**Kick-off: under-ride lifting vehicle for the assembly halls**

Our customers move parts between stations on four-legged carriers, which people now push by hand. They want a driverless vehicle that goes in under a carrier, lifts it, carries it and sets it down. We plan 150 a year at a middle price: it competes on running cost, not on finish.

**Load and carrier**
- Payload 500 kg, centred on the deck, with its centre of mass up to 350 mm above the deck.
- The carriers exist. The gap between their legs is 900 mm wide, and their flat underside is 440 mm above the floor.
- Lift the feet at least 25 mm clear, in at most 8 s. The load must stay up when power fails.

**Travel**
- At least 1 m/s forwards, laden.
- Turn on the spot within a 1.4 m circle.
- Ramps up to 5%, and humps or hollows of 10 mm under any one wheel.
- No rails or wires in the floor. The stations already have printed code tiles, which the vehicle passes over.

**Energy**
- An 8-hour shift on one charge, at the planned average draw of 175 W.
- The charging docks are 48 V. Their contacts are 220 mm above the floor and 275 mm to one side of the vehicle's centre line.

**Safety**
- People walk in the same aisles. ISO 3691-4 applies, including the lying test piece.
- An emergency stop must not tip the vehicle, laden or empty.
- A dead vehicle must be movable by hand.

**Place and service**
- Indoors, dry, dusty concrete, 5 to 40 °C.
- At most 350 kg, so that the 500 kg workshop hoist can lift it with its slings and fittings.
- Battery and drive tyres are changed on site without taking off the body.

Processes and suppliers are open.

**Design reasoning**

## What the carrier and the load ask

The vehicle has 440 mm of height and 900 mm of width. I take 792 x 1,020 over the bumper and 412.5 over the tread's lugs. That leaves 54 at each side and 27 above. A 60 stroke raises the feet by 32.

I budget 280 kg, so 780 kg laden. The cases that size the parts are:

- **Lifting:** 500 kg and about 55 kg of table, deck and guides, 5.4 kN.
- **Ramp of 5%:** 780 x 9.81 x 0.05 = 383 N, plus about 2% rolling drag, 153 N: 536 N.
- **Emergency stop:** high load, raised deck, travelling in reverse.
- **One wheel in a hollow:** the driven wheels must keep their grip.

## Layout choices

| Choice | Taken | Alternative | Why it loses |
|---|---|---|---|
| Steering | two driven wheels at mid-length | one steered drive wheel in front, fixed wheels 337 behind the middle | its front corners sweep a 1.8 m circle; mine sweep 1.24 m |
| Grip | wheel and rear castor on a rocker each side, front castors on a pivoting beam | sprung drive wheels | a laden start at 1.5 m/s² takes 1,323 N, which at a friction of 0.5 needs 2.6 kN on the wheels; the empty vehicle weighs 2.7 kN, so the springs would all but lift it |
| Lift | four screws, one motor, one belt | scissor with a horizontal actuator | folded to 10°, it needs 5.4 / tan 10° = 31 kN of push |

## Keeping the driven wheels loaded

The chassis stands on three pivots, so all six wheels touch. The rocker pivots lie 130 behind the drive axle and carry about 2.7 kN each, laden. With the castor trailing, the wheel's share is 2.7 x 242/372, plus 0.2 kN for the drive itself: 1.95 kN.

The rockers meet rubber at 2.5° and steel at 3°. A 10 mm hollow tilts one by at most 10/302, or 1.9°, against the floor and, as the chassis tilts the other way, by about 2.2° against the chassis. A 5% ramp's crest tilts it 2.1° against the chassis.

The wheel stands 74 outboard of its 20 mm arm. A start and stop at 1.5 m/s² puts about ±600 N on each wheel. At the 65 high neck that is a range of 1,200 x (194/14,080 + 74/4,330) = 37 N/mm², against about 46 for the weld beside it.

That overhang also loads the pivot bushes as a couple. The outer one takes 2.7/2 + 1.95 x 74/38 = 5.1 kN, or 16 N/mm² in a 2 g jolt. The bronze is rated at 50.

## Drive and brakes

Each wheel has a 750 W servo and a 20:1 right-angle gearbox. The motor lies lengthwise, beside the lift.

| Axis | Needed | Given |
|---|---|---|
| Wheel, 5% ramp | 536 / 2 x 0.08 = 21 N m | 43 N m rated |
| Wheel, 1.5 m/s² | (780 x 1.5 + 153) / 2 x 0.08 = 53 N m | 110 N m peak |
| Lift | 5.4 kN | 9 kN rated |

At 143 rpm the 160 wheel gives 1.2 m/s. The spring brakes hold 2 x 20 / 0.08 = 500 N a wheel. With the drag they stop 780 kg at (1,000 + 153) / 780 = 1.5 m/s², as gentle as the drivers' ramp.

The pivots are also the rear tipping line. With the load's centre 400 above the raised deck, 50 more than asked, I estimate that the nose lifts at 2.2 m/s². Brakes of 3.2 N m would leave no margin: (1,600 + 153) / 780 = 2.2 m/s². A start at 1.5 m/s² up a 5% slope would ask 1.5 + 9.81 x 0.05 = 2.0 m/s². On ramps, which the computer knows from its map, the laden vehicle must therefore start forwards, and stop in reverse, at 1.0 m/s², which makes 1.5 with the slope; the drivers are still set to 1.5 everywhere. The margin must be tested, also in a start up a ramp and with part loads, which stop harder.

## Lifting level, and staying up

One motor turns four Tr 28 x 5 screws through 10:1 and a 2:1 belt. The thread's lead angle is 3.6°, and a friction of 0.12 holds up to 7°, so the load can't run down. A motor brake backs the thread.

The screws run at about 33% efficiency and need 5,400 x 0.005 / (2π x 0.33) = 13 N m together. That is 0.8 N m at the motor with losses, and the driver allows 1.3. At 10 mm/s the stroke takes 6 s.

Four 25 mm shafts in long plain bronze bushes take the sway, so the screws need not guide. A 0.4 g jolt would take ball bushes of this size to about 1.2 times their static rating (an estimate). On the bronze it puts at most 555 x 3.9 x 0.61 / 4 = 330 N m a bush, even if the screws took none of it: 6 x 330,000 / (25 x 112²) = 6.3 N/mm², and the bronze is rated at 25. The bushes don't jam either: with the screw 100 from its shaft and a friction of 0.15 they need a length of 2 x 0.15 x 100 = 30, and have 112. At worst their friction takes 2.2 kN of the 3.6 kN that the lift has to spare. The lift base must lie flat, or the bushes bind. Webs, walls and posts are therefore cut 2 high and faced to one plane after welding.

## Stacking it under the deck

Electronics stand on two aluminium trays at the sides. The servo drivers end at 329.5 and the lowered deck skirt at 333. The skirt is 70 deep, so it stays in the cover's opening through the stroke, and a rubber lip wipes it.

## Seeing people low down

Four safety scanners, one at each corner, look out of a recess, 113 above the floor, to meet the lying test piece. With three, a wedge within 85 of the bumper's right rear corner would be unseen. The recess wall tapers forwards so that the front pair sees along the sides. At 1.2 m/s, 0.12 s of reaction and a 1.5 m/s² ramp take 0.62 m, inside a 1.0 m field.

A separate scanner in the front slot navigates, and a camera at the centre reads the tiles. The bumper floats on rubber buffers and guards alone only at docking speed.

## Materials and processes at 150 a year

No moulds or press tools pay at this number. The shapes are therefore flat blanks, straight folds, rolled corners and turned pieces.

| Family | Material | Process |
|---|---|---|
| Floor plate, webs, walls | S235, 8 mm | laser-cut with tabs, welded, seats faced |
| Rocker arms, beam | S235, 20 mm | laser-cut, welded |
| Pivot hubs | S355 | turned, bored after welding |
| Pivot pins | C45 | turned, hardened, ground |
| Skins, plinth, bumper | S235, 2 mm | laser-cut, folded or rolled, welded, powder coated |
| Lift base | S235, 12 mm | laser-cut, seats bored in one set-up |
| Screw housings, wheel hubs | C45 | turned |
| Table | S235 tube, 40 x 60 x 4 | sawn, welded |
| Tread | aluminium 5052, 3 mm | punched and embossed |
| Trays | aluminium 5052, 8 mm | laser-cut, tapped |
| Low scanner guards | stainless 304, 3 mm | laser-cut, folded |
| Battery slides | acetal | sawn profile |
| Gasket, stop pads | NBR | cut from sheet |

Motors, gearboxes, screws, belt, bearings, castors, tyres, scanners, battery and control units are bought.

## Leads that flex

Power runs mainly down the left and signals mainly down the right. Leads to the rockers and to the table's sensor have a free span that ends at a P-clip. On the interface board each job has its own plug pitch or pin count, so a brake lead can't fit a live outlet.

## Building and servicing

1. Weld, face and coat the frames.
2. Build the rockers and beam and lower them onto dowels.
3. Build the lift on the bench, then dowel and screw it to its bed.
4. Fit the bumper switches and low scanners, then the shell, navigation scanner and bumper.
5. Fit trays, table, battery, deck and cover.

The battery slides out behind a rear door. With the bumper off, a driver reaches the wheel screws through a window, and the wheel drops out through the floor. For hoisting, the deck comes off and four M12 eyes go into the table.

## Check against the brief

| Target | Verdict |
|---|---|
| 500 kg payload | met: the lift gives 9 kN for 5.4, a ramp asks 21 N m of the wheels' 43, the guide bushes see 6.3 N/mm² of 25 and the rockers' necks 37 of about 46 |
| Carrier gap | met: 792 of 900 wide, 412.5 of 440 high |
| Feet 25 clear in 8 s, held without power | met: 32 in 6 s, or 30 if the lift halts at its upper sensor, 2 short of the stop; self-locking |
| 1.4 m circle | met: 1.24 m |
| 1 m/s laden | met: 1.2 m/s |
| 5% ramps, 10 mm unevenness | to be tested: either alone stays within 3° of travel, but a hump right at a ramp's crest asks 2.1 + 2.2 = 4.3° and would reach the stops, which must open further unless the buyer can keep crests smooth, and one taken at speed jolts the lift's guides |
| No tipping in a stop | to be tested, empty and part-laden too, and in a start up a ramp |
| 8 h at 175 W | missed as the pack ages: 48 x 30 / 175 = 8.2 h, with no reserve for ageing. It must hold 40 Ah, in a larger case whose room has to be worked out: at 80% of its capacity 48 x 40 x 0.8 / 175 = 8.8 h |
| 48 V docks | met: contacts at 220 and 275 |
| No rails or wires, code tiles | to be tested: scanner and floor camera are fitted |
| Dust, 5 to 40 °C | to be tested: the shell has open vents, which need filter mats, and the heat inside at 40 °C has to be worked out with them |
| ISO 3691-4 | to be tested |
| Moved by hand when dead | to be tested: a rear key lifts both wheel brakes from a small battery, but the push that the gearboxes ask is unknown |
| 350 kg | to be weighed: 280 budgeted; the pieces add up to about 310, or 317 with the larger battery, which raises the laden travel loads by 5%. Leads, plugs and paint eat into the 33 kg that are left |
| Battery and tyres | met: body stays on; the tyre is pressed on, so the wheel is swapped whole, with the bumper off and the vehicle raised |
| Middle price | not costed: the bought units must be quoted, and the running cost worked out from energy, tyres and service |

Weak spots that stay open:

- The load must stand centred: one set aft eats into the tipping margin. The navigation scanner can measure the carrier's legs on the way in, and the vehicle must refuse a carrier that stands more than 30 aft, which has yet to be programmed. So much shifts the centre of the 740 kg on the pivots by 30 x 500 / 740 = 20, and the nose then lifts at 2.2 x 110 / 130 = 1.9 m/s², against the 1.5 of a laden stop, or of a start up a ramp once the drivers are set to 1.0 there. A load set aft on its carrier goes unnoticed: the buyer must say how far off centre loads can stand, and if that and the carrier's own offset can together pass 30, the table needs load cells.
- The bumper stands only 6 to 10 before the shell, so a tall obstacle soon meets the shell. At docking speed the stop takes 2 + 3.8 = 5.8, within the 10 at the ends, but at the rear the battery door's screw heads stand 4.2 proud and leave no more than that. Faster, only the scanners guard, 113 above the floor: I must ask the buyer whether anything overhangs the aisles lower than the vehicle's top, which would call for a safety sensor higher up.

The model that follows doesn't have the larger battery. It must be fitted before release, and the tipping test comes after it.

design.py (build123d, millimetres) builds the pieces and their assembly, and ends with product, the parts list, where each made piece names the folder of its shop programs. Its other words: bodies: what moves as one, the first standing still; joins: how the copies of a body hold; joints: a tree, each at 0 in the pose drawn; stops: copies that meet at the end of a range; couples: gears, screws, belts and cables; rolls: how it runs on the floor; cables: drawn only; order: each copy with the way it comes from, and how far; show: about six seconds of the product at work; along: threaded on before the wire is fixed; carries: the load of its use; yearly: how many are made in a year; spec: the ratings, loads, sizes and flows of such a product; drives: what moves each axis; tools: tool points with their payload; tolerances: datums, sizes and fits that matter, by piece. Part 1 of 4:

FILE: design.py
"""Under-ride lifting AGV: 500 kg payload, two driven wheels on rockers, four castors, four-screw lift. The front is -y"right" is +x."""
import math
import re

from build123d import *


# ---------------------------------------------------------------- body
WIDTH, LENGTH, CORNER = 780, 1000, 60
HALF_W, HALF_L = WIDTH / 2, LENGTH / 2
SKIN, SHEET, FLANGE_T, BRACKET_T = 2, 3, 4, 5  # sheet thicknesses; the last two hold a full diameter of M4 and M5
EDGE_BREAK = 0.3  # chamfer on the cut edges that a hand meets: floor, bumper, skins, cover, door and tread; cut but not drawn
FLOOR_Z, BUMPER_TOP, SHELL_Z, SLOT_Z, SLOT_TOP, SHELL_TOP = 30, 91, 130, 226, 294, 398
GASKET_T, GASKET_SQUEEZE, WIPER_BITE = 2, 0.3, 0.3
COVER_Z = SHELL_TOP + GASKET_T - GASKET_SQUEEZE
RIM_Z, SOFFIT_TOP = COVER_Z + SHEET, SHELL_Z + FLANGE_T
COVER_SLOT, COVER_SLOT_AT = (70, 4), (305, 335)  # takes the blade that lifts the cover
SEAM_Y, SEAM_GAP = 265, 0.8  # where the front skin meets the rear skin; root gap of a butt weld
SLOT_END_Y, SLOT_NOSE_Y = -335, -398  # the V of the scanner slot's back wall
BAND_SEAM_Y = SLOT_END_Y - 20  # weld seam of the band under the slot, on the left side
NICHE_X, NICHE_Y = 60, -345  # niche behind the scanner
SCANNER_Y, SCANNER_Z, SCANNER_D, SCANNER_H, STATUS_LAMP_ANGLE = -417, 173, 106, 117, 30
SCANNER_CUT = (114, 120, -415)  # opening in the slot's floor and roof: width, length, middle
HATCH, HATCH_HOLES = (164, 136), (72, 37)  # shuts the roof's opening, through which the scanner is levelled and lifted out
POST_W, POST_DEPTH, POST_GAP = 136, 50, 2
PLINTH_X, PLINTH_Y = 365, 445  # the lower recess's wall; it tapers forwards, so that the low scanners see along the sides
MOTOR_BAY = [(80, PLINTH_Y), (50, 475), (0, 475)]  # room to draw the lift motor off its gearbox
PLINTH = [(0, -PLINTH_Y), (265, -PLINTH_Y), (335, -375), (PLINTH_X, -170), (PLINTH_X, 355), (275, PLINTH_Y), *MOTOR_BAY]  # its right half
GROMMET_X, GROMMET_Z, SOFFIT_LAP = {1: 140, -1: 80}, 80, 12  # the bumper leads' grommets at the rear and at the front
WHEEL_WINDOW, WHEEL_WINDOW_Z = (80, 30), 60  # behind the bumper: a driver reaches each wheel screw as the wheel is turned
BUMPER_PROUD, BUMPER_TRAVEL = (6, 10), (14, 20)  # how far the band stands before the shell, and how far it gives, at the sides and at the ends; it trips after 2
PANEL_Z = 346  # middle line of the controls
LIGHT_X, LIGHT_W, LIGHT_H = 267, 24, 92
WINDOW_W, WINDOW_H = 136, 50
POWER_BUTTON_X, RESET_BUTTON_X, STOP_X, STOP_RECESS = -198, -134, 165, 70
PANEL_HOLE = 22.3  # IEC 60947-5-1 panel hole
CUP_DEPTH, CUP_WALL = 37, 3
PEEP_X, PEEP_Z, PEEP_W, PEEP_H = 17, 188, 24, 12  # shows the scanner's status lamps
EYE_ANGLE, EYE_Z, EYE_W, EYE_H, EYE_SPAN = 30, 136, 24, 32, 27
EYE_BACK, EYE_FOOT, EYE_FRONT, EYE_SCREW_R, EYE_SCREW_X = 46, 55, 67, 51, 7  # from the corner's centre
LOW_HEAD, LOW_HEAD_Z = (56, 30), 101  # heads of the safety scanners in the lower recess; they scan 113 above the floor
FRONT_SCANNER_AT = (300, -410)  # where a guard stands on the plinth
REAR_SCANNER_AT = (-307, 413)
LOW_BASE, LOW_PLUG_POCKET, LOW_SCANNER_HOLE = (80, 54), (30, 22, 20), (28, 152)  # each scanner's base stands above its head, inside the shell
LOW_GUARD, LOW_GUARD_HOLE, LOW_SCANNER_GAP = (84, 165), (34, 112), 5  # width and top of the guard, its screws, and the room round it in the soffit
VENT_Y, VENT_Z, VENT_PITCH, VENT_COUNT, VENT_W, VENT_H = 355, 190, 20, 5, 5, 24
COVER_GAP, FLANGE_W = 4, 24  # the gap round the deck takes no finger
COVER_SCREWS = [(x, s * 486) for s in (-1, 1) for x in (-315, -105, 105, 315)] + [(s * 376, y) for s in (-1, 1) for y in (-360, -120, 120, 360)]
DOOR_Z, DOOR_OPENING, DOOR_CORNER, DOOR_LAP = 240, (400, 186), 6, 16
DOOR_SCREW_X, DOOR_SCREW_Z = (DOOR_OPENING[0] + DOOR_LAP) / 2, (-80, 0, 80)
DOOR_SCREWS = [(s * DOOR_SCREW_X, z) for s in (-1, 1) for z in DOOR_SCREW_Z]
REAR_CUP_X, ISOLATOR_Z, AERIAL_X, AERIAL_Z = 270, 240, 130, 372
REAR_CUPS = [(-REAR_CUP_X, PANEL_Z), (-REAR_CUP_X, ISOLATOR_Z), (REAR_CUP_X, PANEL_Z)]  # stop button, isolator, brake release
CHARGER_X, CHARGER_Z, CHARGER_HOLES, CHARGER_POLE = 275, 220, (38, 50), 20
CHARGER_BLOCK, CHARGER_OPENING, CHARGER_CORNER = (96, 116, 6), (76, 80), 4  # the block lies behind the skin
LENS_FLANGE, LENS_SCREWS = (44, 8), [(-16, -30), (16, 30)]
SPEAKER_STUD, CAMERA_Y, CAMERA_HOLE_X = 26, -467, 22.5

# ---------------------------------------------------------------- deck
DECK_W, DECK_L, DECK_CORNER, DECK_Z, DECK_T, TREAD_CHAMFER = 570, 830, 5, 403, 5, 4
SKIRT_H = 70  # the skirt stays in the gasket's lip through the whole stroke
LUG_PITCH, LUG_L, LUG_W, LUG_H, LUG_COUNT = 30, 24, 3, 1.5, (18, 27)
LOAD_SENSOR_AT, DECK_NOTCH_Y, DECK_NOTCH = (-85, -298), 155, (18, 60)
DECK_SCREWS = [(s * x, t * y) for x, y in ((225, 300), (225, 90), (135, 330), (75, 150)) for s in (-1, 1) for t in (-1, 1)]

# ---------------------------------------------------------------- chassis
PLATE, FLOOR_SIZE = 8, (748, 972)
FLOOR_TOP = FLOOR_Z + PLATE
WEB_X, CROSS_Y, MIDDLE_WALL_Y, PIVOT_WALL_Y, BASE_Z = 197, 249, 70, 150, 160  # middle planes of webs and cross walls, and their top
WEB_H = BASE_Z - FLOOR_TOP
BED_STOCK = 2  # the tops of webs, walls and posts are the lift base's bed: faced to one plane after welding, they keep its guides parallel
TAB_L, TAB_H, TAB_AT, TAB_PLAY = 40, 7, 150, 0.25
GUSSET_X, GUSSET_L, GUSSET_H = 25, 49, 100
BASE_POST, BASE_POST_AT, BASE_POST_HOLE = (50, 30), (85, 230), 12
PILLAR_D = 20
SHELL_PILLARS = [(s * x, y) for s in (-1, 1) for x, y in ((322, -320), (345, 225))]
NOSE_PILLAR, TRAY_PILLAR_X = (258, -325), 314  # a wheel motor has 45 to come off its gearbox, and needs 35
TRAY_PILLARS = [(s * x, y) for s in (-1, 1) for x, y in (NOSE_PILLAR, *[(TRAY_PILLAR_X, y) for y in (-286, -140, 235)])]
SHELF_PILLARS = [(s * 115, y) for s in (-1, 1) for y in (290, 410)]
BUFFER_AT, BUFFER_D, BUFFER_H, BUFFER_STUD, BUFFER_NUT = (280, 476), 20, 30, 18, 6  # four shear 28 N/mm: with its switches the bumper trips at 80 N
BAND_X, BAND_Y, LEDGE_Z = HALF_W + BUMPER_PROUD[0] - SKIN, HALF_L + BUMPER_PROUD[1] - SKIN, BUMPER_TOP - SKIN  # the bumper's inner faces
BUMP_SWITCH, BUMP_SWITCH_HOLE_X, PLUNGER_REACH, PLUNGER_GAP, PLUNGER_Z = (40, 30, 16), 14, 38, 0.5, 10
END_SWITCH_X, SIDE_SWITCH_Y, SWITCH_SLOT = 205, 415, (14, 6)  # each switch slides 4 either way, and is set from below with a feeler against the fitted band
SPLICE_W, SPLICE_BLOCK, SPLICE_TONGUE, SPLICE_Y, SPLICE_HOLE = 15, (40, 20), (90, 10), 25, 10  # joins the bumper's halves; lengths and heights
BRACKET_X, BRACKET_W, BRACKET_FOOT, BRACKET_ARM, BRACKET_HOLE, SCANNER_HOLE = 63, 36, 35, 16, (40, 9), 22  # from the navigation scanner's axis
LEVELLER_AT, LEVELLER_D, LEVELLER_L, LEVELLER_GAP = 43, 12, 14, 5  # four hollow screws tilt its plate, 0.7 degrees a turn
SCANNER_PLATE_Z = SCANNER_Z - BRACKET_T
BRACKET_TOP = SCANNER_PLATE_Z - LEVELLER_GAP

# ---------------------------------------------------------------- running gear
WHEEL_D, WHEEL_W, TRACK, RIM_D = 160, 50, 640, 130
AXLE_Z, WHEEL_FACE_X = WHEEL_D / 2, (TRACK - WHEEL_W) / 2
WHEEL_PCD, WHEEL_SPIGOT, WHEEL_WEB, WHEEL_POCKET = 50, 32, 12, 112
WHEEL_WELL = (291, 361, 166)  # inner and outer edge, length: the wheel comes off its spigot and out downwards
# The drive wheels carry half the weight: laden, a friction of 0.5 takes both brakes' 1000 N, which with the drag give 1.5 m/s2. With 500 kg 400 above the raised deck the nose lifts at 2.2.
ARM_X, ARM_T, PIVOT_Y, PIVOT_Z, ROCK = 246, 20, 130, 112, 3
NECK_Y, NECK_H, NECK_R, ARM_NOSE_H = 58, 65, 12, 40  # the arm's neck, behind the drive plate's weld, takes the wheel's load and pull; its inside corner is round
REAR_CASTOR_Y, BEAM_Y, FRONT_CASTOR_X, CASTOR_H, CASTOR_D, TRAIL, CASTOR_WELL = 337, -347, 150, 130, 100, 35, 186
CASTOR_PLATE, CASTOR_HOLES, PAD_T = (95, 105), (36, 40), 10
GEARBOX, GEARBOX_TOP, GEARBOX_HOLES, DRIVE_PLATE_T = (76, 100, 115), 150, (26, 34), 12
MOTOR_FACE_Y, MOTOR_RISE, DRIVE_RATIO = -95, 30, 20
HEEL_L, HEEL_DROP, ARM_HEEL_DROP = 42, 47.8, 48.2  # the flat under each pivot that meets the stop pad; a rocker's meets it half a degree before the hard stops
STOP_LUG_Y, STOP_LUG_W, STOP_LUG_ROOM = -30, 40, 8  # hard stop, wheel down: a lug of the drive plate lands in a notch of the web
STOP_BLOCK_Y, STOP_BLOCK = 228, (55, 12, 40)  # hard stop, wheel up: the arm lands on a block
HUB_L, HUB_D, HUB_COLLAR, HUB_PLAY = 56, 50, 58, 0.3
PIVOT_BUSH, PIVOT_FLANGE, END_FLOAT = (25, 32, 25), (39, 3.5), 0.4  # flanged bronze bush, ISO 2795
PIN_D, PIN_HEAD, PIN_RELIEF, PIN_FLAT, PIN_SCREW_L = 24.95, (32, 5), (22.8, 2, 0.8), (6, 1), 16  # 25 e7, for 0.04 to 0.08 of play in the pressed bushes; the flats take the set screws
FOOT, FOOT_HOLES, SEAT_DOWELS = (88, 92), (22, 37), [(22, 18), (-22, -18)]
CHEEK_T, CHEEK_R, CHEEK_LAND, LAND_DROP, CHEEK_LEAD = 12, 28, 11, 24, 2  # the inner face is milled to the land after welding
CHEEK_X = HUB_L / 2 + PIVOT_FLANGE[1] + END_FLOAT / 2 + CHEEK_LAND  # the cheeks' outer faces
PIN_SCREW_X = CHEEK_X - CHEEK_LAND / 2
SEAT_PAD, WELD_CHAMFER = (90, 92, 11), 5  # leads each pivot's load into the web or the gussets beside it; faced after welding
FOOT_Z = FLOOR_TOP + SEAT_PAD[2]
FOOT_TOP = FOOT_Z + PAD_T
STOP_PAD = (20, 88, 3)
GUARD_X, GUARD_W, GUARD_HALF, GUARD_TOP, GUARD_SCREW_Y = 323, 52, 96, 180, 114

# ---------------------------------------------------------------- lift
STROKE, LEAD, LIFT_RATIO = 60, 5, 10
BASE, BASE_T = (410, 510), 12
BASE_TOP = BASE_Z + BASE_T
SCREW_AT, GUIDE_AT, GUIDE_D, GUIDE_Z = (160, 210), (160, 110), 25, 70
BUSH_D, BUSH_L, BUSH_FLANGE, BUSH_PCD = 40, 112, (62, 8), 51  # plain bronze: its length takes the raised table's sway as a couple
HOUSING_D, HOUSING_FLANGE, HOUSING_PCD, HOUSING_DROP = 62, (88, 10), 74, 62
TAPER, HOUSING_LAND = (20, 47, 15.25), (-23, -13)  # 30204, and the shoulder between the pair
SEAL_H, SEAL_RING, THREAD_D = 7, (28, 20), 28  # the journal lies under the thread's root of 22.5; a hardened ring carries the seal's lip and the thrust
SEAT_Z = BASE_TOP + HOUSING_LAND[1] + TAPER[2]  # that ring's seat on the upper bearing
PULLEY_Z = SEAT_Z + SEAL_RING[1]
PULLEY_HUB, BELT_W, BELT_PITCH, BELT_TEETH, BIG_TEETH, SMALL_TEETH = 12, 25, 5, 450, 56, 28  # HTD 5M
PULLEY_W, BELT_BACK, BELT_LAND, BELT_TOOTH = BELT_W + 5, 1.17, 0.57, 2
LIFT_MOTOR_Y, LIFT_GEARBOX_HOLE, LIFT_MOTOR_DROP, LIFT_MOTOR_FACE = 165, 32, 57, 75
MOTOR_PLATE, MOTOR_SLOTS, MOTOR_TRAVEL = (148, 122), (60, 42), 12  # the slots lie either side of the table's cross tube
JACK, JACK_HOLE_X, JACK_Z, JACK_L = (48, 16, 12), 15, 5.5, 30  # its screw pushes the motor plate back and tensions the belt
JACK_Y = LIFT_MOTOR_Y - (MOTOR_PLATE[1] + MOTOR_TRAVEL + JACK[1]) / 2
IDLER_AT, IDLER_D = (54, 81), 50
NUT_D, NUT_L, NUT_FLANGE, NUT_PCD = 45, 50, (70, 12), 57
TUBE_W, TUBE_H, TUBE_WALL, TUBE_R, TABLE, CROSS_TUBE_Y = 40, 60, 4, 6, (490, 710), 152
TUBE_Z = DECK_Z - TUBE_H
CARRIER, CARRIER_Y, CARRIER_T = (80, 194), 153, 11
LIFTING_EYE_Y = 75  # each carrier takes an eye bolt DIN 580 M12; with the deck off, the four stand round the vehicle's centre of mass
CARRIER_Z = TUBE_Z - CARRIER_T
COLLAR_H = 15
LIMIT_Y, LIMIT_SLOT, LIMIT_SCREWS, FLAG_Z, FLAG_SCREW_Z = -108, (20.5, 12.5), [(0, -86), (0, -66)], 240, (360, 385)
LIMIT_Z = (FLAG_Z + 2, FLAG_Z + STROKE - 2)  # the flag's edge passes each sensor 2 short of the hard stop
FLOOR_CAMERA_HOLE = 19

# ---------------------------------------------------------------- electrics
TRAY_Z, TRAY_X, TRAY_Y = 237, (197, 325), (-304, 386)
TRAY_TOP = TRAY_Z + PLATE
TRAY_NOSE, NOSE_NOTCH = (36, 12), (60, 16)  # a tray's tongue over its front pillar: width and overhang; its way through the slot's floor and roof
TRAY_CLIP_X, TRAY_CLIP_Y = 278, (285, 180, 70)  # the lift motor's encoder and brake leads run under the trays, 70 clear of the belt drive
MOTOR_PORTS = {"power": (0, -85), "brake": (0, -130), "encoder": (0, -160)}  # sockets along the servo motor, from its flange
LEAD_D = {"power": 9, "brake": 4, "encoder": 5, "load": 4}  # the leads that flex
CLIP_W, CLIP_T, CLIP_TAB, CLIP_REACH = 12, 2.3, 1.6, {4: 11, 5: 11.5, 9: 13}  # P-clips: width, band with its liner, both legs, and from the lead's axis to the screw
CABLE_PLATE_X, CABLE_PLATE_Y, CABLE_PLATE_TOP, LOAD_CLIP_X = 328, (-268, -156), 190, 222
UNIT_X, UNIT_HOLE_Y, PAD_GAP = 252, 31, 0.5  # the units' sockets leave 80 to the skin for plugs and bends
DRIVER_Y, DISTRIBUTOR_Y, CONVERTER_Y = (-241, -167, -93), -19, 345
CONTACTOR_Y, CONTACTOR_HOLE_X, PRECHARGE_Y, FUSE_Y, FUSE_HOLE_X = (128, 224), 34, 176, 280, 45
COMPUTER_Y, COMPUTER_HOLES, RAIL_AT, RAIL_L, RAIL_SCREW_Y = -200, (35, 74), (240, 242), 285, (-110, 0, 110)
SAFETY_Y, NETWORK_Y, RADIO_Y, BACKUP_Y, DUCT_Y, DUCT_SCREW_X = 183, 283, 315, 357, 52, 260
BOARD_AT, BOARD, BOARD_LIFT, PCB_T = (260, -48), (130, 110), 10, 1.6
BOARD_HOLES = [(x, y) for x in (-60, 0, 60) for y in (-50, 50)]
BOARD_BRAKES, BOARD_LAMPS, BOARD_INPUTS = ("brake1", "brake2", "brake3"), ("lamp1", "lamp2"), ("limit", "load", "eye1", "eye2")
BOARD_SUPPLIES = ("scanner", "computer", "safety", "network", "radio")
BOARD_PORTS = {"inlet": (35, 34), "control": (2, 0), "interlock": (-39, -22), "release": (-36.5, -34), "backup": (-51, -34),
               **{name: (15 * k - 52, 36) for k, name in enumerate(BOARD_BRAKES)}, **{name: (16 * k - 3, 36) for k, name in enumerate(BOARD_LAMPS)},
               **{name: (13 * k - 16, -34) for k, name in enumerate(BOARD_INPUTS)}, **{name: (57, 15 * k - 32) for k, name in enumerate(BOARD_SUPPLIES)}}
LED_BOARD, PORT_L = (42, 84), 5
SHELF_Z, SHELF_Y, SHELF_W = 168, (268, 488), 370
SHELF_TOP = SHELF_Z + BRACKET_T
BATTERY, BATTERY_SET, BATTERY_RISE, PLUG_POCKET = (360, 190, 136), 23, 16, (70, 45)  # the case stands in from the shelf's edge and above its top
BATTERY_SCREW_X, BATTERY_SCREW_Z, BATTERY_OUT = 147, 157, 120  # drawn out so far, the pack meets its stop with 80 still under the lips
SLIDE_X, SLIDE_L, SLIDE_W, SLIDE_H, SLIDE_LIP = 160, 196, (26, 20), 14, 10  # widths inside and outside the runner's edge
SLIDE_FLOOR, RUNNER_T, SLIDE_PLAY, SLIDE_HOLES = 4, 4, 0.6, [(x, 10) for x in (-80, 0, 80)]
BATTERY_STOP, BATTERY_STOP_X, SHELF_FLANGE = (60, 37), 18, 24

# clearance holes, ISO 273 medium, and heads of ISO 4762 (diameter, key)
CLEAR = {3: 3.4, 4: 4.5, 5: 5.5, 6: 6.6, 8: 9, 10: 11}
CAP_HEAD = {3: (5.5, 2.5), 4: (7, 3), 5: (8.5, 4), 6: (10, 5), 8: (13, 6), 10: (16, 8)}
THREAD_DEPTH, DOWEL_HOLE = {5: 10, 6: 19, 8: 18, 10: 21}, (8, 12.4, 7.8, 15.3)  # blind holes
WASHER, SMALL_WASHER, WAVE_WASHER = (8.4, 16, 1.6), (5.3, 10, 1), (6.4, 12, 0.5)  # ISO 7089 M8 and M5; DIN 137 M6, pressed flat
CLINCH_HOLE = 6.4  # for a clinch nut M5
SINK_D, SINK_HOLE = 9, 4.8  # for the head of ISO 10642 M4
PITCH = {3: 0.5, 4: 0.7, 5: 0.8, 6: 1, 8: 1.25, 10: 1.5}
LOW = (Align.CENTER, Align.CENTER, Align.MIN)
HIGH = (Align.CENTER, Align.CENTER, Align.MAX)
CUT = Mode.SUBTRACT


# ================================================================ drawing aids
def corners(x, y):
    return [(x, y), (-x, y), (-x, -y), (x, -y)]


def ring(pcd, count, start=45):
    return [(pcd / 2 * math.cos(math.radians(start + 360 * k / count)), pcd / 2 * math.sin(math.radians(start + 360 * k / count))) for k in range(count)]


def spots(places, points):
    """The plan positions of a hole pattern at each of several places."""
    return [tuple((place * Pos(*p)).position)[:2] for place in places for p in points]


def around(centres, points):
    return [(x + u, y + v) for x, y in centres for u, v in points]


def holes(points, d):
    with Locations(*points):
        Circle(d / 2, mode=CUT)


def bores(points, d, depth, plane=Plane.XY):
    """Flat-bottomed holes, from a plane inwards."""
    with Locations(plane), Locations(*points):
        Cylinder(d / 2, depth, align=HIGH, mode=CUT)


def sockets(points, d, plane):
    """Keyed round sockets that stand on a plane."""
    with Locations(plane), Locations(*points):
        Cylinder(d / 2, PORT_L, align=LOW)
        with Locations((d / 2, 0)):
            Box(1.5, 2, PORT_L, align=LOW)


def beside(points, gap):
    """The line that runs a gap to the left of a line of corners."""
    ways = [(Vector(*b) - Vector(*a)).normalized() for a, b in zip(points, points[1:])]
    lefts = [Vector(-w.Y, w.X) for w in ways]
    pairs = zip([lefts[0], *lefts], [*lefts, lefts[-1]])
    return [tuple(Vector(*p) + (a + b) * (gap / (1 + a.dot(b))))[:2] for p, (a, b) in zip(points, pairs)]


def folded(points, t, radius, plane=Plane.XY):
    """Section of a folded sheet that lies to the left of a line of corners, with its inside bend radius."""
    other = beside(points, t)
    with BuildSketch(plane) as section:
        Polygon(*points, *other[::-1], align=None)
        for a, b, c, d in zip(points, points[1:], points[2:], other[1:]):
            turns_left = (b[0] - a[0]) * (c[1] - b[1]) > (b[1] - a[1]) * (c[0] - b[0])
            for corner, r in ((b, radius + t * turns_left), (d, radius + t * (not turns_left))):
                fillet(section.vertices().sort_by_distance((*corner, 0))[0], r)
    return section.sketch


def turned(*points):
    """Half section (radius, z) of a round piece."""
    with BuildSketch(Plane.XZ) as section:
        Polygon(*points, align=None)
    return section.sketch


def both_halves(right):
    return right + [(-x, y) for x, y in right[::-1]]


def rocked(y, z, angle):
    """Where a point of a rocker lies, from its pivot, when the wheel has gone down by an angle."""
    return tuple(Vector(y, z).rotate(Axis.Z, angle))[:2]


SIDES = (1, -1)
FACING_FRONT, FACING_REAR = Rot(90, 0, 0), Rot(-90, 0, 0) * Rot(0, 0, 180)  # z out of the panel, y up
UPSIDE_DOWN = Rot(180, 0, 0)
RIGHT_FACE, LEFT_FACE = Plane.YZ, Plane((0, 0, 0), (0, -1, 0), (-1, 0, 0))
SEATS = [Pos(ARM_X, PIVOT_Y), Pos(-ARM_X, PIVOT_Y) * Rot(0, 0, 180), Pos(0, BEAM_Y) * Rot(0, 0, -90)]  # x along the pin, away from the frame
CASTORS = [(ARM_X, REAR_CASTOR_Y), (-ARM_X, REAR_CASTOR_Y), (FRONT_CASTOR_X, BEAM_Y), (-FRONT_CASTOR_X, BEAM_Y)]
BASE_POSTS = [Pos(x, y) * Rot(0, 0, 180 * (x < 0)) for x, y in corners(*BASE_POST_AT)]
BUMP_SWITCHES = ([Pos(x, y) * Rot(0, 0, 180 * (y > 0)) for x, y in corners(END_SWITCH_X, BAND_Y - PLUNGER_GAP - PLUNGER_REACH)]
                 + [Pos(x, y) * Rot(0, 0, math.copysign(90, x)) for x, y in corners(BAND_X - PLUNGER_GAP - PLUNGER_REACH, SIDE_SWITCH_Y)])
BUMP_SWITCH_HOLES = [(s * BUMP_SWITCH_HOLE_X, 0) for s in SIDES]
GUARD_SCREWS = corners(GUARD_X, GUARD_SCREW_Y)
LOW_BACK, LOW_BASE_Z = LOW_BASE[0] / 2, LOW_HEAD_Z + LOW_HEAD[1]
LOW_GUARDS = [*[Pos(s * FRONT_SCANNER_AT[0], FRONT_SCANNER_AT[1]) * Rot(0, 0, s * 45) for s in SIDES], *[Pos(s * REAR_SCANNER_AT[0], REAR_SCANNER_AT[1]) * Rot(0, 0, -s * 135) for s in SIDES]]  # -y away from the plinth
LOW_SCANNERS = [guard * Pos(0, -SHEET - LOW_BACK) for guard in LOW_GUARDS]
LOW_SCANNER_HOLES, LOW_GUARD_HOLES = ([(s * x, z) for s in SIDES] for x, z in (LOW_SCANNER_HOLE, LOW_GUARD_HOLE))
GROMMETS = [(s * x, way * (PLINTH_Y - SKIN / 2)) for way, x in GROMMET_X.items() for s in SIDES]
BRACKETS = [Pos(0, SCANNER_Y) * Rot(0, 0, a) for a in (0, 180)]
BRACKET_HOLES = [(BRACKET_HOLE[0], s * BRACKET_HOLE[1]) for s in SIDES]
SCANNER_HOLES, LEVELLERS = corners(SCANNER_HOLE, SCANNER_HOLE), corners(LEVELLER_AT, LEVELLER_AT)
HATCH_SCREWS = around([(0, SCANNER_CUT[2])], corners(*HATCH_HOLES))
EYES = [Pos(s * (HALF_W - CORNER), CORNER - HALF_L) * Rot(0, 0, s * EYE_ANGLE) for s in SIDES]  # looking along -y from the corner's centre
EYE_HOLES = [(s * EYE_SCREW_X, -EYE_SCREW_R) for s in SIDES]
BASE_SCREWS = spots(BASE_POSTS, [(BASE_POST_HOLE, 0)])
BASE_DOWELS = spots(BASE_POSTS[::2], [(-BASE_POST_HOLE, 0)])
MOTOR_PLATE_SCREWS = around([(0, LIFT_MOTOR_Y)], corners(*MOTOR_SLOTS))
JACK_SCREWS = [(s * JACK_HOLE_X, JACK_Y) for s in SIDES]
IDLERS = [(s * IDLER_AT[0], IDLER_AT[1]) for s in SIDES]
DRIVER_SCREWS = [(-UNIT_X, y + s * UNIT_HOLE_Y) for y in DRIVER_Y for s in SIDES]
POWER_UNIT_SCREWS = ([(-UNIT_X + s * CONTACTOR_HOLE_X, y) for y in CONTACTOR_Y for s in SIDES] + [(-UNIT_X + s * FUSE_HOLE_X, y) for y in (PRECHARGE_Y, FUSE_Y) for s in SIDES]
                     + [(-UNIT_X, y + s * UNIT_HOLE_Y) for y in (DISTRIBUTOR_Y, CONVERTER_Y) for s in SIDES])
COMPUTER_SCREWS = around([(UNIT_X, COMPUTER_Y)], corners(*COMPUTER_HOLES))
RAIL_SCREWS = around([RAIL_AT], [(0, y) for y in RAIL_SCREW_Y])
BOARD_PLACE = Pos(*BOARD_AT) * Rot(0, 0, 90)
BOARD_SCREWS = spots([BOARD_PLACE], BOARD_HOLES)
SLIDES = [Pos(s * SLIDE_X, sum(SHELF_Y) / 2) * Rot(0, 0, -90 * s) for s in SIDES]
SLIDE_SCREWS = spots(SLIDES, SLIDE_HOLES)
SHELF_THREADS = [s * x for x in (BATTERY_SCREW_X, BATTERY_STOP_X) for s in SIDES]
CLIP_Y = {**{lead: MOTOR_FACE_Y + along for lead, (_, along) in MOTOR_PORTS.items()}, "load": LOAD_SENSOR_AT[1]}
CLIP_SCREW_Y = {lead: y + CLIP_REACH[LEAD_D[lead]] for lead, y in CLIP_Y.items()}
TRAY_CLIPS = {lead: [Pos(s * TRAY_CLIP_X, y, TRAY_Z) * Rot(0, 0, -s * 90) * UPSIDE_DOWN for y in TRAY_CLIP_Y] for lead, s in (("encoder", -1), ("brake", 1))}
TRAY_CLIP_SCREWS = {lead: spots(clips, [(0, CLIP_REACH[LEAD_D[lead]])]) for lead, clips in TRAY_CLIPS.items()}


# ================================================================ chassis
def make_floor_plate():
    with BuildPart() as plate:
        with BuildSketch():
            RectangleRounded(*FLOOR_SIZE, CORNER)
            holes(CASTORS, CASTOR_WELL)
            holes([(0, 0)], 60)  # the floor camera looks through here
            for s in SIDES:  # wells for gearbox and wheel
                with Locations((s * (ARM_X + 5), 0)):
                    RectangleRounded(GEARBOX[0] + 16, GEARBOX[1] + 16, 6, mode=CUT)
                with Locations((s * sum(WHEEL_WELL[:2]) / 2, 0)):
                    RectangleRounded(WHEEL_WELL[1] - WHEEL_WELL[0], WHEEL_WELL[2], 6, mode=CUT)
            with Locations(*corners(WEB_X, TAB_AT)):
                Rectangle(PLATE + TAB_PLAY, TAB_L + TAB_PLAY, mode=CUT)
            with Locations(*[(s * TAB_AT / 2, y) for s in SIDES for y in (-CROSS_Y, MIDDLE_WALL_Y, PIVOT_WALL_Y, CROSS_Y)]):
                Rectangle(TAB_L + TAB_PLAY, PLATE + TAB_PLAY, mode=CUT)
            with Locations(*BUMP_SWITCHES), Locations(*BUMP_SWITCH_HOLES):
                SlotOverall(*SWITCH_SLOT, rotation=90, mode=CUT)
            holes(GUARD_SCREWS, 5)
            holes(corners(*BUFFER_AT), CLEAR[6])
            holes(spots(BRACKETS, BRACKET_HOLES), CLEAR[5])
        extrude(amount=PLATE)
    return plate.part


def wall_outline(length, tab_at):
    with BuildSketch() as outline:
        Rectangle(length, WEB_H, align=(Align.CENTER, Align.MIN))
        with Locations((-tab_at, 0), (tab_at, 0)):
            Rectangle(TAB_L, 2 * TAB_H)
    return outline.sketch


def make_web():
    """The floor of its notch lies where the drive plate's underside comes with the wheel fully down."""
    landing = around([(PIVOT_Y, PIVOT_Z - FLOOR_TOP)], [rocked(STOP_LUG_Y + s * (STOP_LUG_W / 2 + STOP_LUG_ROOM) - PIVOT_Y, GEARBOX_TOP - PIVOT_Z, ROCK) for s in SIDES[::-1]])
    with BuildPart() as web:
        with BuildSketch() as outline:
            add(wall_outline(2 * CROSS_Y + PLATE, TAB_AT))
            with Locations((-120, WEB_H / 2)):
                SlotOverall(90, 50, mode=CUT)
            Polygon(*landing, *[(y, WEB_H) for y, _ in landing[::-1]], align=None, mode=CUT)
            fillet([outline.vertices().sort_by_distance((*corner, 0))[0] for corner in landing], 4)
        extrude(amount=PLATE / 2, both=True)
    return web.part


def make_cross_wall():
    with BuildPart() as wall:
        with BuildSketch():
            add(wall_outline(2 * WEB_X - PLATE, TAB_AT / 2))
            holes([(s * 150, WEB_H / 2) for s in SIDES], 40)
        extrude(amount=PLATE / 2, both=True)
    return wall.part


def make_rear_wall():
    with BuildPart() as wall:
        with BuildSketch():
            add(wall_outline(2 * WEB_X - PLATE, TAB_AT / 2))
            with Locations((0, WEB_H)):  # the lift's gearmotor lies in this notch
                RectangleRounded(96, 184, 10, mode=CUT)
        extrude(amount=PLATE / 2, both=True)
    return wall.part


def make_gusset():
    with BuildPart() as gusset:
        with BuildSketch():
            Polygon((0, 0), (GUSSET_L, 0), (GUSSET_L, 20), (12, GUSSET_H), (0, GUSSET_H), align=None)
        extrude(amount=PLATE / 2, both=True)
    return gusset.part


def make_stop_block():
    with BuildPart() as block:
        Box(*STOP_BLOCK, align=LOW)
    return block.part


def make_seat_pad():
    with BuildPart() as pad:
        with BuildSketch():
            RectangleRounded(*SEAT_PAD[:2], 3)
            holes(corners(*FOOT_HOLES) + SEAT_DOWELS, 8)
        extrude(amount=SEAT_PAD[2])
        split(bisect_by=Plane((WELD_CHAMFER - SEAT_PAD[0] / 2, 0, SEAT_PAD[2]), z_dir=(1, 0, -1)))  # this weld is dressed flush under the seat's foot
    return pad.part


def core_of(d):
    return round(d - PITCH[d] + 0.01, 1)


def blind_depth(d, depth):
    """How deep the drill's point goes under a blind thread."""
    return depth + 3 * PITCH[d] + 0.3 * core_of(d)


def blind_hole(d, depth, core, tip):
    """A tapped or reamed hole to depth, in a drilled core that ends in the drill's point at tip."""
    with BuildPart() as hole:
        revolve(turned((0, 0), (d / 2, 0), (d / 2, -depth), (core / 2, -depth), (core / 2, 0.3 * core - tip), (0, -tip)), Axis.Z)
    return hole.part


def blind_thread(d):
    return blind_hole(d, THREAD_DEPTH[d], core_of(d), blind_depth(d, THREAD_DEPTH[d]))


def make_base_post():
    with BuildPart() as post:
        Box(*BASE_POST, WEB_H, align=LOW)
        with Locations((BASE_POST_HOLE, 0, WEB_H)):
            add(blind_thread(10), mode=CUT)
        with Locations((-BASE_POST_HOLE, 0, WEB_H)):
            add(blind_hole(*DOWEL_HOLE), mode=CUT)
    return post.part


def pillar(height, thread):
    with BuildPart() as bar:
        Cylinder(PILLAR_D / 2, height, align=LOW)
        with Locations((0, 0, height)):
            add(blind_thread(thread), mode=CUT)
    return bar.part


def make_shell_pillar():
    return pillar(SHELL_Z - FLOOR_TOP, 8)


def make_tray_pillar():
    return pillar(TRAY_Z - FLOOR_TOP, 6)


def make_shelf_pillar():
    return pillar(SHELF_Z - FLOOR_TOP, 6)


def make_cable_plate():
    """In its own plane: x as the vehicle's y, y up from the floor. Its top edge carries the clips of a drive's three leads."""
    middle, length, high = sum(CABLE_PLATE_Y) / 2, CABLE_PLATE_Y[1] - CABLE_PLATE_Y[0], CABLE_PLATE_TOP - FLOOR_TOP
    with BuildPart() as plate:
        with BuildSketch():
            with Locations((middle, high / 2)):
                Rectangle(length, high)
                RectangleRounded(length - 30, high - 44, 10, mode=CUT)
        extrude(amount=PAD_T / 2, both=True)
        with Locations(*[Pos(CLIP_SCREW_Y[lead], high) * Rot(-90, 0, 0) for lead in MOTOR_PORTS]):
            add(blind_thread(5), mode=CUT)
    return plate.part


def guard_holes(guard):
    bores(LOW_GUARD_HOLES, CLINCH_HOLE, SKIN + 2, Plane(guard * Pos(0, -1) * FACING_FRONT))


def make_plinth_wall():
    """Right half of the lower recess's wall; z as in the vehicle."""
    with BuildPart() as wall:
        extrude(folded(PLINTH, SKIN, SKIN, Plane.XY.offset(FLOOR_TOP)), SHELL_Z - FLOOR_TOP, dir=(0, 0, 1))
        with Locations(*[(x, y, GROMMET_Z) for x, y in GROMMETS[::2]]):
            Cylinder(6, 2 * SKIN, rotation=(90, 0, 0), mode=CUT)
        guard_holes(LOW_GUARDS[0])
        guard_holes(LOW_GUARDS[3])
        with BuildSketch(Plane.YZ):
            with Locations((0, WHEEL_WINDOW_Z)):
                RectangleRounded(*WHEEL_WINDOW, 6)
        extrude(amount=HALF_W, mode=CUT)
    return wall.part


def make_left_plinth_wall():
    with BuildPart() as wall:
        mirror(make_plinth_wall(), Plane.YZ)
    return wall.part


def make_scanner_bracket():
    """One of two legs, about the navigation scanner's axis; its arms carry two levelling screws"""
    top = BRACKET_TOP - FLOOR_TOP
    with BuildPart() as bracket:
        extrude(folded([(BRACKET_X - BRACKET_FOOT, 0), (BRACKET_X, 0), (BRACKET_X, top), (LEVELLER_AT, top)], BRACKET_T, BRACKET_T, Plane.XZ), BRACKET_W / 2, dir=(0, 1, 0), both=True)
        with BuildSketch(Plane.XY.offset(top)):
            with Locations((LEVELLER_AT, 0)):
                RectangleRounded(BRACKET_ARM, 2 * LEVELLER_AT + BRACKET_ARM, 3)
        extrude(amount=-BRACKET_T)
        bores(BRACKET_HOLES, 5, BRACKET_T, Plane.XY.offset(BRACKET_T))
        bores([(LEVELLER_AT, s * LEVELLER_AT) for s in SIDES], 5, BRACKET_T, Plane.XY.offset(top))
    return bracket.part


def make_scanner_plate():
    with BuildPart() as plate:
        with BuildSketch():
            RectangleRounded(SCANNER_D, SCANNER_D, 8)
            holes(SCANNER_HOLES, CLEAR[5])
            holes(LEVELLERS, LEVELLER_D)  # M12 x 1
        extrude(amount=BRACKET_T)
    return plate.part


# ================================================================ bumper
def wrap(way, start_y, end_y, proud=(0, 0)):
    """Section of a skin round the front (way -1) or the rear (way 1), anticlockwise from one side to the other."""
    x, y = way * (HALF_W + proud[0]), way * (HALF_L + proud[1])
    return folded([(x, start_y), (x, y), (-x, y), (-x, end_y)], SKIN, CORNER - SKIN)


def make_bumper_band():
    with BuildPart() as band:
        extrude(wrap(-1, 0, 0, BUMPER_PROUD), LEDGE_Z - FLOOR_Z, dir=(0, 0, 1))
    return band.part


def ledge(way):
    """The top of one half of the bumper. Each half slides off lengthwise from under the shell, and bares its switches"""
    with BuildPart() as half:
        with BuildSketch():
            RectangleRounded(2 * (BAND_X + SKIN), 2 * (BAND_Y + SKIN), CORNER)
            Polygon(*both_halves([(x + BUMPER_TRAVEL[0], y + math.copysign(BUMPER_TRAVEL[1], y)) for x, y in PLINTH[1:-1]]), align=None, mode=CUT)
            with Locations((0, -way * HALF_L)):
                Rectangle(2 * WIDTH, LENGTH, mode=CUT)
        extrude(amount=SKIN)
    return half.part


def make_bumper_ledge():
    return ledge(-1)


def make_rear_bumper_ledge():
    return ledge(1)


def make_bumper_boss():
    return make_ring(6, PILLAR_D, LEDGE_Z - FLOOR_TOP - BUFFER_H)  # M6


SPLICE_HOLES = [(s * SPLICE_HOLE, 0) for s in SIDES]


def make_splice_block():
    """Welded into each end of the front half"""
    with BuildPart() as block:
        Box(SPLICE_BLOCK[0], SPLICE_W, SPLICE_BLOCK[1], align=LOW)
        with Locations(*[(x, y, SPLICE_BLOCK[1]) for x, y in SPLICE_HOLES]):
            add(blind_thread(5), mode=CUT)
    return block.part


def make_splice_tongue():
    """Reaches from each end of the rear half under a splice block"""
    with BuildPart() as tongue:
        Box(SPLICE_TONGUE[0], SPLICE_W, SPLICE_TONGUE[1], align=LOW)
        bores(around([(SPLICE_Y, 0)], SPLICE_HOLES), CLEAR[6], SPLICE_TONGUE[1], Plane.XY.offset(SPLICE_TONGUE[1]))
    return tongue.part


# ================================================================ shell
def make_front_skin():
    with BuildPart() as skin:
        extrude(wrap(-1, SEAM_Y, SEAM_Y).moved(Pos(0, 0, SHELL_Z)), SHELL_TOP - SHELL_Z, dir=(0, 0, 1))
        with Locations((0, SLOT_END_Y, SLOT_Z)):  # scanner slot
            Box(WIDTH, HALF_L, SLOT_TOP - SLOT_Z, align=(Align.CENTER, Align.MAX, Align.MIN), mode=CUT)
        with Locations((-HALF_W, BAND_SEAM_Y, SHELL_Z)):  # weld seam of the band under the slot
            Box(2 * SKIN + 1, SEAM_GAP, SLOT_Z - SHELL_Z, align=LOW, mode=CUT)
        with BuildSketch(Plane.XZ.offset(HALF_L)):
            with Locations((-LIGHT_X, PANEL_Z), (LIGHT_X, PANEL_Z)):
                SlotOverall(LIGHT_H, LIGHT_W, rotation=90)
            with Locations((0, PANEL_Z)):
                SlotOverall(WINDOW_W, WINDOW_H)
            with Locations((POWER_BUTTON_X, PANEL_Z), (RESET_BUTTON_X, PANEL_Z)):
                Circle(PANEL_HOLE / 2)
            with Locations((STOP_X, PANEL_Z)):
                Circle(STOP_RECESS / 2)
            with Locations((PEEP_X, PEEP_Z)):
                SlotOverall(PEEP_W, PEEP_H)
        extrude(amount=-SKIN, mode=CUT)
        with Locations(*[eye * Pos(0, 0, EYE_Z - 0.5) * Rot(0, 0, -90 - EYE_SPAN / 2) for eye in EYES]):  # windows of the corner sensors
            Cylinder(CORNER + 1, EYE_H + 1, EYE_SPAN, align=None, mode=CUT)
    return skin.part


def make_rear_skin():
    with BuildPart() as skin:
        extrude(wrap(1, SEAM_Y, SEAM_Y).moved(Pos(0, 0, SHELL_Z)), SHELL_TOP - SHELL_Z, dir=(0, 0, 1))
        with BuildSketch(Plane.YZ):
            with Locations((VENT_Y, VENT_Z)), GridLocations(VENT_PITCH, 0, VENT_COUNT, 1):
                SlotOverall(VENT_H, VENT_W, rotation=90)
        extrude(amount=HALF_W, both=True, mode=CUT)
        with BuildSketch(Plane.XZ.offset(-HALF_L)):
            with Locations((0, DOOR_Z)):
                RectangleRounded(*DOOR_OPENING, DOOR_CORNER)
            with Locations(*REAR_CUPS):
                Circle(STOP_RECESS / 2)
            with Locations((-AERIAL_X, AERIAL_Z), (AERIAL_X, AERIAL_Z)):
                Circle(6.2)
            with Locations((CHARGER_X, CHARGER_Z)):
                RectangleRounded(*CHARGER_OPENING, CHARGER_CORNER)
            with Locations(*around([(0, DOOR_Z)], DOOR_SCREWS), *around([(CHARGER_X, CHARGER_Z)], corners(*CHARGER_HOLES))):
                Circle(CLEAR[4] / 2)
        extrude(amount=SKIN, mode=CUT)
    return skin.part


def make_door_strip():
    """Carries the threads of the battery door"""
    with BuildPart() as strip:
        with BuildSketch():
            Rectangle(DOOR_LAP, DOOR_OPENING[1])
            holes([(0, z) for z in DOOR_SCREW_Z], 4)
        extrude(amount=-FLANGE_T)
    return strip.part


def shell_inside():
    RectangleRounded(WIDTH - 2 * SKIN, LENGTH - 2 * SKIN, CORNER - SKIN)


def make_soffit():
    """The shell's underside: it lies on the plinth, and comes down over the scanners and their brackets."""
    notch = LOW_BACK + LOW_SCANNER_GAP
    with BuildPart() as soffit:
        with BuildSketch():
            shell_inside()
            Polygon(*both_halves(beside(PLINTH, SOFFIT_LAP)[1:-1]), align=None, mode=CUT)
            with Locations((0, SCANNER_CUT[2])):
                RectangleRounded(*SCANNER_CUT[:2], 6, mode=CUT)
            with Locations((0, SCANNER_Y)):
                Rectangle(2 * BRACKET_X + SOFFIT_LAP, BRACKET_W + SOFFIT_LAP, mode=CUT)
            with Locations(*LOW_SCANNERS):
                Circle(notch, mode=CUT)
                Polygon(*both_halves([(notch, 0), (notch + LOW_SCANNER_GAP, LOW_BASE[0])]), align=None, mode=CUT)
            with Locations(*SHELL_PILLARS):  # ears
                Circle(16)
            holes(SHELL_PILLARS, CLEAR[10])
            holes(spots(EYES, EYE_HOLES), CLEAR[3])
        extrude(amount=FLANGE_T)
    return soffit.part


def make_top_flange():
    with BuildPart() as flange:
        with BuildSketch():
            shell_inside()
            RectangleRounded(WIDTH - 2 * (SKIN + FLANGE_W), LENGTH - 2 * (SKIN + FLANGE_W), CORNER - SKIN - FLANGE_W, mode=CUT)
            holes(COVER_SCREWS, 4)
        extrude(amount=FLANGE_T)
    return flange.part


def slot_outline():
    with BuildSketch() as outline:
        shell_inside()
        with Locations((0, SLOT_END_Y + 5)):
            Rectangle(WIDTH, LENGTH, align=(Align.CENTER, Align.MIN), mode=CUT)
            with Locations(*[(s * NOSE_PILLAR[0], 0) for s in SIDES]):
                RectangleRounded(NOSE_NOTCH[0], 2 * NOSE_NOTCH[1], 5, mode=CUT)
        with Locations((0, SCANNER_CUT[2])):
            RectangleRounded(*SCANNER_CUT[:2], 3, mode=CUT)
    return outline.sketch


def make_slot_floor():
    with BuildPart() as floor:
        extrude(slot_outline(), SKIN, dir=(0, 0, 1))
    return floor.part


def make_slot_roof():
    with BuildPart() as roof:
        extrude(slot_outline(), SKIN, dir=(0, 0, 1))
        bores(HATCH_SCREWS, CLINCH_HOLE, SKIN, Plane.XY.offset(SKIN))
    return roof.part


def make_scanner_hatch():
    with BuildPart() as hatch:
        with BuildSketch():
            RectangleRounded(*HATCH, 6)
            holes(corners(*HATCH_HOLES), CLEAR[5])
        extrude(amount=SKIN)
    return hatch.part


def make_slot_wall():
    right = [(NICHE_X, NICHE_Y), (NICHE_X, SLOT_NOSE_Y), (HALF_W - SKIN, SLOT_END_Y)]
    with BuildPart() as wall:
        extrude(folded([(-x, y) for x, y in right[::-1]] + right, SKIN, SKIN), SLOT_TOP - SLOT_Z, dir=(0, 0, 1))
    return wall.part


def make_centre_post():
    x = POST_W / 2
    with BuildPart() as post:
        extrude(folded([(-x, POST_DEPTH), (-x, 0), (x, 0), (x, POST_DEPTH)], SKIN, SKIN), SHELL_Z - BUMPER_TOP - POST_GAP, dir=(0, 0, 1))
    return post.part

STOP_CUP = [(PANEL_HOLE / 2, -CUP_DEPTH - CUP_WALL), (STOP_RECESS / 2 + CUP_WALL, -CUP_DEPTH - CUP_WALL), (STOP_RECESS / 2 + CUP_WALL, 0), (STOP_RECESS / 2, 0),
            (STOP_RECESS / 2, -CUP_DEPTH), (PANEL_HOLE / 2, -CUP_DEPTH)]


def make_stop_cup():
    with BuildPart() as cup:
        revolve(turned(*STOP_CUP), Axis.Z)
    return cup.part


def make_camera_bracket():
    rise = PANEL_Z - SLOT_TOP - 2 * SKIN
    with BuildPart() as bracket:
        extrude(folded([(0, rise + 12), (0, 0), (30, 0)], SKIN, SKIN, Plane.YZ), 35, dir=(1, 0, 0), both=True)
        bores([(s * CAMERA_HOLE_X, rise) for s in SIDES], CLEAR[4], SKIN, Plane.XZ)
    return bracket.part


def make_top_cover():
    with BuildPart() as cover:
        with BuildSketch():
            RectangleRounded(WIDTH, LENGTH, CORNER)
            RectangleRounded(DECK_W + 2 * COVER_GAP, DECK_L + 2 * COVER_GAP, DECK_CORNER + 1, mode=CUT)
            with Locations(COVER_SLOT_AT):
                SlotOverall(*COVER_SLOT, rotation=90, mode=CUT)
        extrude(amount=SHEET)
        with Locations(*[(x, y, SHEET) for x, y in COVER_SCREWS]):
            CounterSinkHole(SINK_HOLE / 2, SINK_D / 2, SHEET, 90)
    return cover.part


def make_cover_gasket():
    """Bonded under the cover: it seals on the shell's flange and shuts the gap round the deck."""
    with BuildPart() as gasket:
        with BuildSketch():
            RectangleRounded(WIDTH, LENGTH, CORNER)
            RectangleRounded(DECK_W - 2 * WIPER_BITE, DECK_L - 2 * WIPER_BITE, DECK_CORNER - WIPER_BITE, mode=CUT)
            holes(COVER_SCREWS, CLEAR[5])
        extrude(amount=GASKET_T)
    return gasket.part


def make_low_scanner_guard():
    """A bright angle that holds a safety scanner to the plinth and shields its head from below; y = 0 lies on the plinth, z as in the vehicle."""
    (wide, top), bottom, axis, r = LOW_GUARD, LOW_HEAD_Z - 1 - SHEET, -SHEET - LOW_BACK, LOW_HEAD[0] / 2
    with BuildPart() as guard:
        extrude(folded([(-4 * SHEET, bottom), (0, bottom), (0, top)], SHEET, SHEET, Plane.YZ), wide / 2, dir=(1, 0, 0), both=True)
        with BuildSketch(Plane.XY.offset(bottom)):
            Polygon(*both_halves([(r, axis), (wide / 2, -4 * SHEET)]), align=None)
            with Locations((0, axis)):
                Circle(r)
        extrude(amount=SHEET)
        bores(LOW_GUARD_HOLES, CLEAR[5], SHEET, Plane.XZ.offset(SHEET))
        with Locations(*[Pos(x, 0, z) * FACING_REAR for x, z in LOW_SCANNER_HOLES]):
            CounterSinkHole(SINK_HOLE / 2, SINK_D / 2, SHEET, 90)
    return guard.part


def make_battery_door():
    with BuildPart() as door:
        with BuildSketch():
            RectangleRounded(DOOR_OPENING[0] + 2 * DOOR_LAP, DOOR_OPENING[1] + 2 * DOOR_LAP, 10)
            holes(DOOR_SCREWS, CLEAR[5])
        extrude(amount=SKIN)
    return door.part


PANE_PLAY, LENS_PROUD, LENS_POCKET, WINDOW_LIP = 0.4, 1, (18, 82, 4), (6, 3)


def make_light_lens():
    """z = 0 lies on the inside of the skin; the pocket takes the LEDs."""
    with BuildPart() as lens:
        with BuildSketch():
            RectangleRounded(LENS_FLANGE[0], LIGHT_H + 2, 4)
            holes(LENS_SCREWS, 3)
        extrude(amount=-LENS_FLANGE[1])
        with BuildSketch():
            SlotOverall(LIGHT_H - PANE_PLAY, LIGHT_W - PANE_PLAY, rotation=90)
        extrude(amount=SKIN + LENS_PROUD)
        with BuildSketch(Plane.XY.offset(-LENS_FLANGE[1])):
            RectangleRounded(*LENS_POCKET[:2], 4.5)
        extrude(amount=LENS_POCKET[2], mode=CUT)
    return lens.part


def make_camera_window():
    with BuildPart() as window:
        with BuildSketch():
            SlotOverall(WINDOW_W + 2 * WINDOW_LIP[0], WINDOW_H + 2 * WINDOW_LIP[0])
        extrude(amount=-WINDOW_LIP[1])
        with BuildSketch():
            SlotOverall(WINDOW_W - PANE_PLAY, WINDOW_H - PANE_PLAY)
        extrude(amount=SKIN)
    return window.part


# ================================================================ rockers, beam and wheels
def make_rocker_arm():
    """In its own plane: x rearwards from the pivot, y up."""
    drive, pad, castor = GEARBOX_TOP + DRIVE_PLATE_T - PIVOT_Z, CASTOR_H + PAD_T - PIVOT_Z, REAR_CASTOR_Y - PIVOT_Y
    landing = [rocked(STOP_BLOCK_Y - s * STOP_BLOCK[1] - PIVOT_Y, FLOOR_TOP + STOP_BLOCK[2] - PIVOT_Z, ROCK) for s in SIDES]  # lies flat on the stop block
    with BuildPart() as arm:
        with BuildSketch() as outline:
            Polygon((-HEEL_L, -ARM_HEEL_DROP), (HEEL_L, -ARM_HEEL_DROP), *landing, (castor - 58, pad), (castor + 42, pad), (castor + 42, pad + 14), (castor - 58, pad + 34), (NECK_Y - PIVOT_Y, drive + NECK_H),
                    (-PIVOT_Y - 42, drive + ARM_NOSE_H), (-PIVOT_Y - 42, drive), (NECK_Y - PIVOT_Y, drive), (-HEEL_L, 10), align=None)
            fillet([v for v in outline.vertices() if v.Y > drive + 5 and -PIVOT_Y < v.X < castor], 20)
            fillet(outline.vertices().sort_by_distance((NECK_Y - PIVOT_Y, drive, 0))[0], NECK_R)
            Circle((HUB_D + HUB_PLAY) / 2, mode=CUT)
        extrude(amount=ARM_T / 2, both=True)
    return arm.part


def make_castor_beam():
    pad = CASTOR_H + PAD_T - PIVOT_Z
    right = [(HEEL_L, -HEEL_DROP), (FRONT_CASTOR_X - 53, pad), (FRONT_CASTOR_X + 40, pad), (FRONT_CASTOR_X + 40, pad + 14), (FRONT_CASTOR_X - 53, pad + 28)]
    with BuildPart() as beam:
        with BuildSketch() as outline:
            Polygon(*both_halves(right), align=None)
            fillet([v for v in outline.vertices() if v.Y > 50 and abs(v.X) < FRONT_CASTOR_X], 20)
            Circle((HUB_D + HUB_PLAY) / 2, mode=CUT)
        extrude(amount=ARM_T / 2, both=True)
    return beam.part


GEARBOX_DOWELS = [(s * GEARBOX_HOLES[0], 0) for s in SIDES]


def make_drive_plate():
    """Its lug reaches across the web; the left plate lies the other way up."""
    with BuildPart() as plate:
        with BuildSketch():
            RectangleRounded(*GEARBOX[:2], 5)
            with Locations((0, STOP_LUG_Y)):
                RectangleRounded(ARM_X - WEB_X + PLATE / 2, STOP_LUG_W, 3, align=(Align.MAX, Align.CENTER))
            holes(corners(*GEARBOX_HOLES), CLEAR[10])
            holes(GEARBOX_DOWELS, 8)
        extrude(amount=DRIVE_PLATE_T)
    return plate.part


def make_castor_pad():
    with BuildPart() as pad:
        with BuildSketch():
            RectangleRounded(*CASTOR_PLATE, 8)
            holes(corners(*CASTOR_HOLES), 8)
        extrude(amount=PAD_T)
    return pad.part


BUSH_PRESS, CUP_PRESS = 0.04, 0.04  # interference of the bronze bushes, which are sold so much oversize for a bore of 32 H7, and of the taper bearing cups


def make_pivot_hub():
    """Bored right through; each bush stops on its flange."""
    end, seat, fit = HUB_L / 2, PIVOT_BUSH[1] / 2, HUB_D / 2
    with BuildPart() as hub:
        revolve(turned((seat + 0.5, -end), (fit - 1, -end), (fit, 1 - end), (fit, ARM_T / 2), (HUB_COLLAR / 2, ARM_T / 2), (HUB_COLLAR / 2, end - 1), (HUB_COLLAR / 2 - 1, end),
                       (seat + 0.5, end), (seat, end - 0.5), (seat, 0.5 - end)), Axis.Z)
    return hub.part


PIN_HEAD_FLAT = 2


def make_pivot_pin():
    """The flat on the head shows where the flats for the set screws lie, on +x."""
    r, head, relief, top = PIN_D / 2, PIN_HEAD[0] / 2, PIN_RELIEF[0] / 2, CHEEK_X + PIN_HEAD[1]
    with BuildPart() as pin:
        revolve(turned((0, -CHEEK_X), (r - 1, -CHEEK_X), (r, 1 - CHEEK_X), (r, CHEEK_X - PIN_RELIEF[1]), (relief, CHEEK_X - PIN_RELIEF[1]), (relief, CHEEK_X), (head, CHEEK_X),
                       (head, top), (0, top)), Axis.Z)
        fillet(pin.edges().filter_by(GeomType.CIRCLE).group_by(SortBy.RADIUS)[0], PIN_RELIEF[2])
        with Locations(*[(r - PIN_FLAT[1], 0, s * PIN_SCREW_X) for s in SIDES]):
            Box(PIN_D, PIN_D, PIN_FLAT[0], align=(Align.MIN, Align.CENTER, Align.CENTER), mode=CUT)
        with Locations((head - PIN_HEAD_FLAT, 0, CHEEK_X)):
            Box(PIN_D, PIN_D, PIN_HEAD[1], align=(Align.MIN, Align.CENTER, Align.MIN), mode=CUT)
    return pin.part


def make_seat_foot():
    with BuildPart() as foot:
        with BuildSketch():
            RectangleRounded(*FOOT, 5)
            holes(corners(*FOOT_HOLES), CLEAR[8])
            holes(SEAT_DOWELS, 8)
        extrude(amount=PAD_T)
    return foot.part


CHEEK_MOUTH = PIVOT_BUSH[0] + 2


def make_seat_cheek():
    """About the pin's axis, y up; z = 0 is the outer face."""
    with BuildPart() as cheek:
        with BuildSketch():
            Circle(CHEEK_R)
            Rectangle(2 * CHEEK_R, PIVOT_Z - FOOT_TOP, align=(Align.CENTER, Align.MAX))
        extrude(amount=CHEEK_T)
        with Locations((0, -LAND_DROP, CHEEK_LAND)):  # land for the bush's flange
            Box(4 * CHEEK_R, 2 * CHEEK_R, CHEEK_T, align=(Align.CENTER, Align.MIN, Align.MIN), mode=CUT)
        split(bisect_by=Plane((0, CHEEK_R - CHEEK_LEAD, CHEEK_LAND), z_dir=(0, -1, -1)))  # leads the hub in
        with Locations(UPSIDE_DOWN):
            CounterSinkHole(PIVOT_BUSH[0] / 2, CHEEK_MOUTH / 2, CHEEK_T, 90)
        bores([(0, 0)], 6, CHEEK_R, Plane((0, CHEEK_R, CHEEK_LAND / 2), z_dir=(0, 1, 0)))  # M6 set screw
    return cheek.part


def make_stop_pad():
    with BuildPart() as pad:
        with BuildSketch():
            RectangleRounded(*STOP_PAD[:2], 2)
        extrude(amount=STOP_PAD[2])
    return pad.part


TYRE_PRESS = 0.08  # the seat is knurled as well
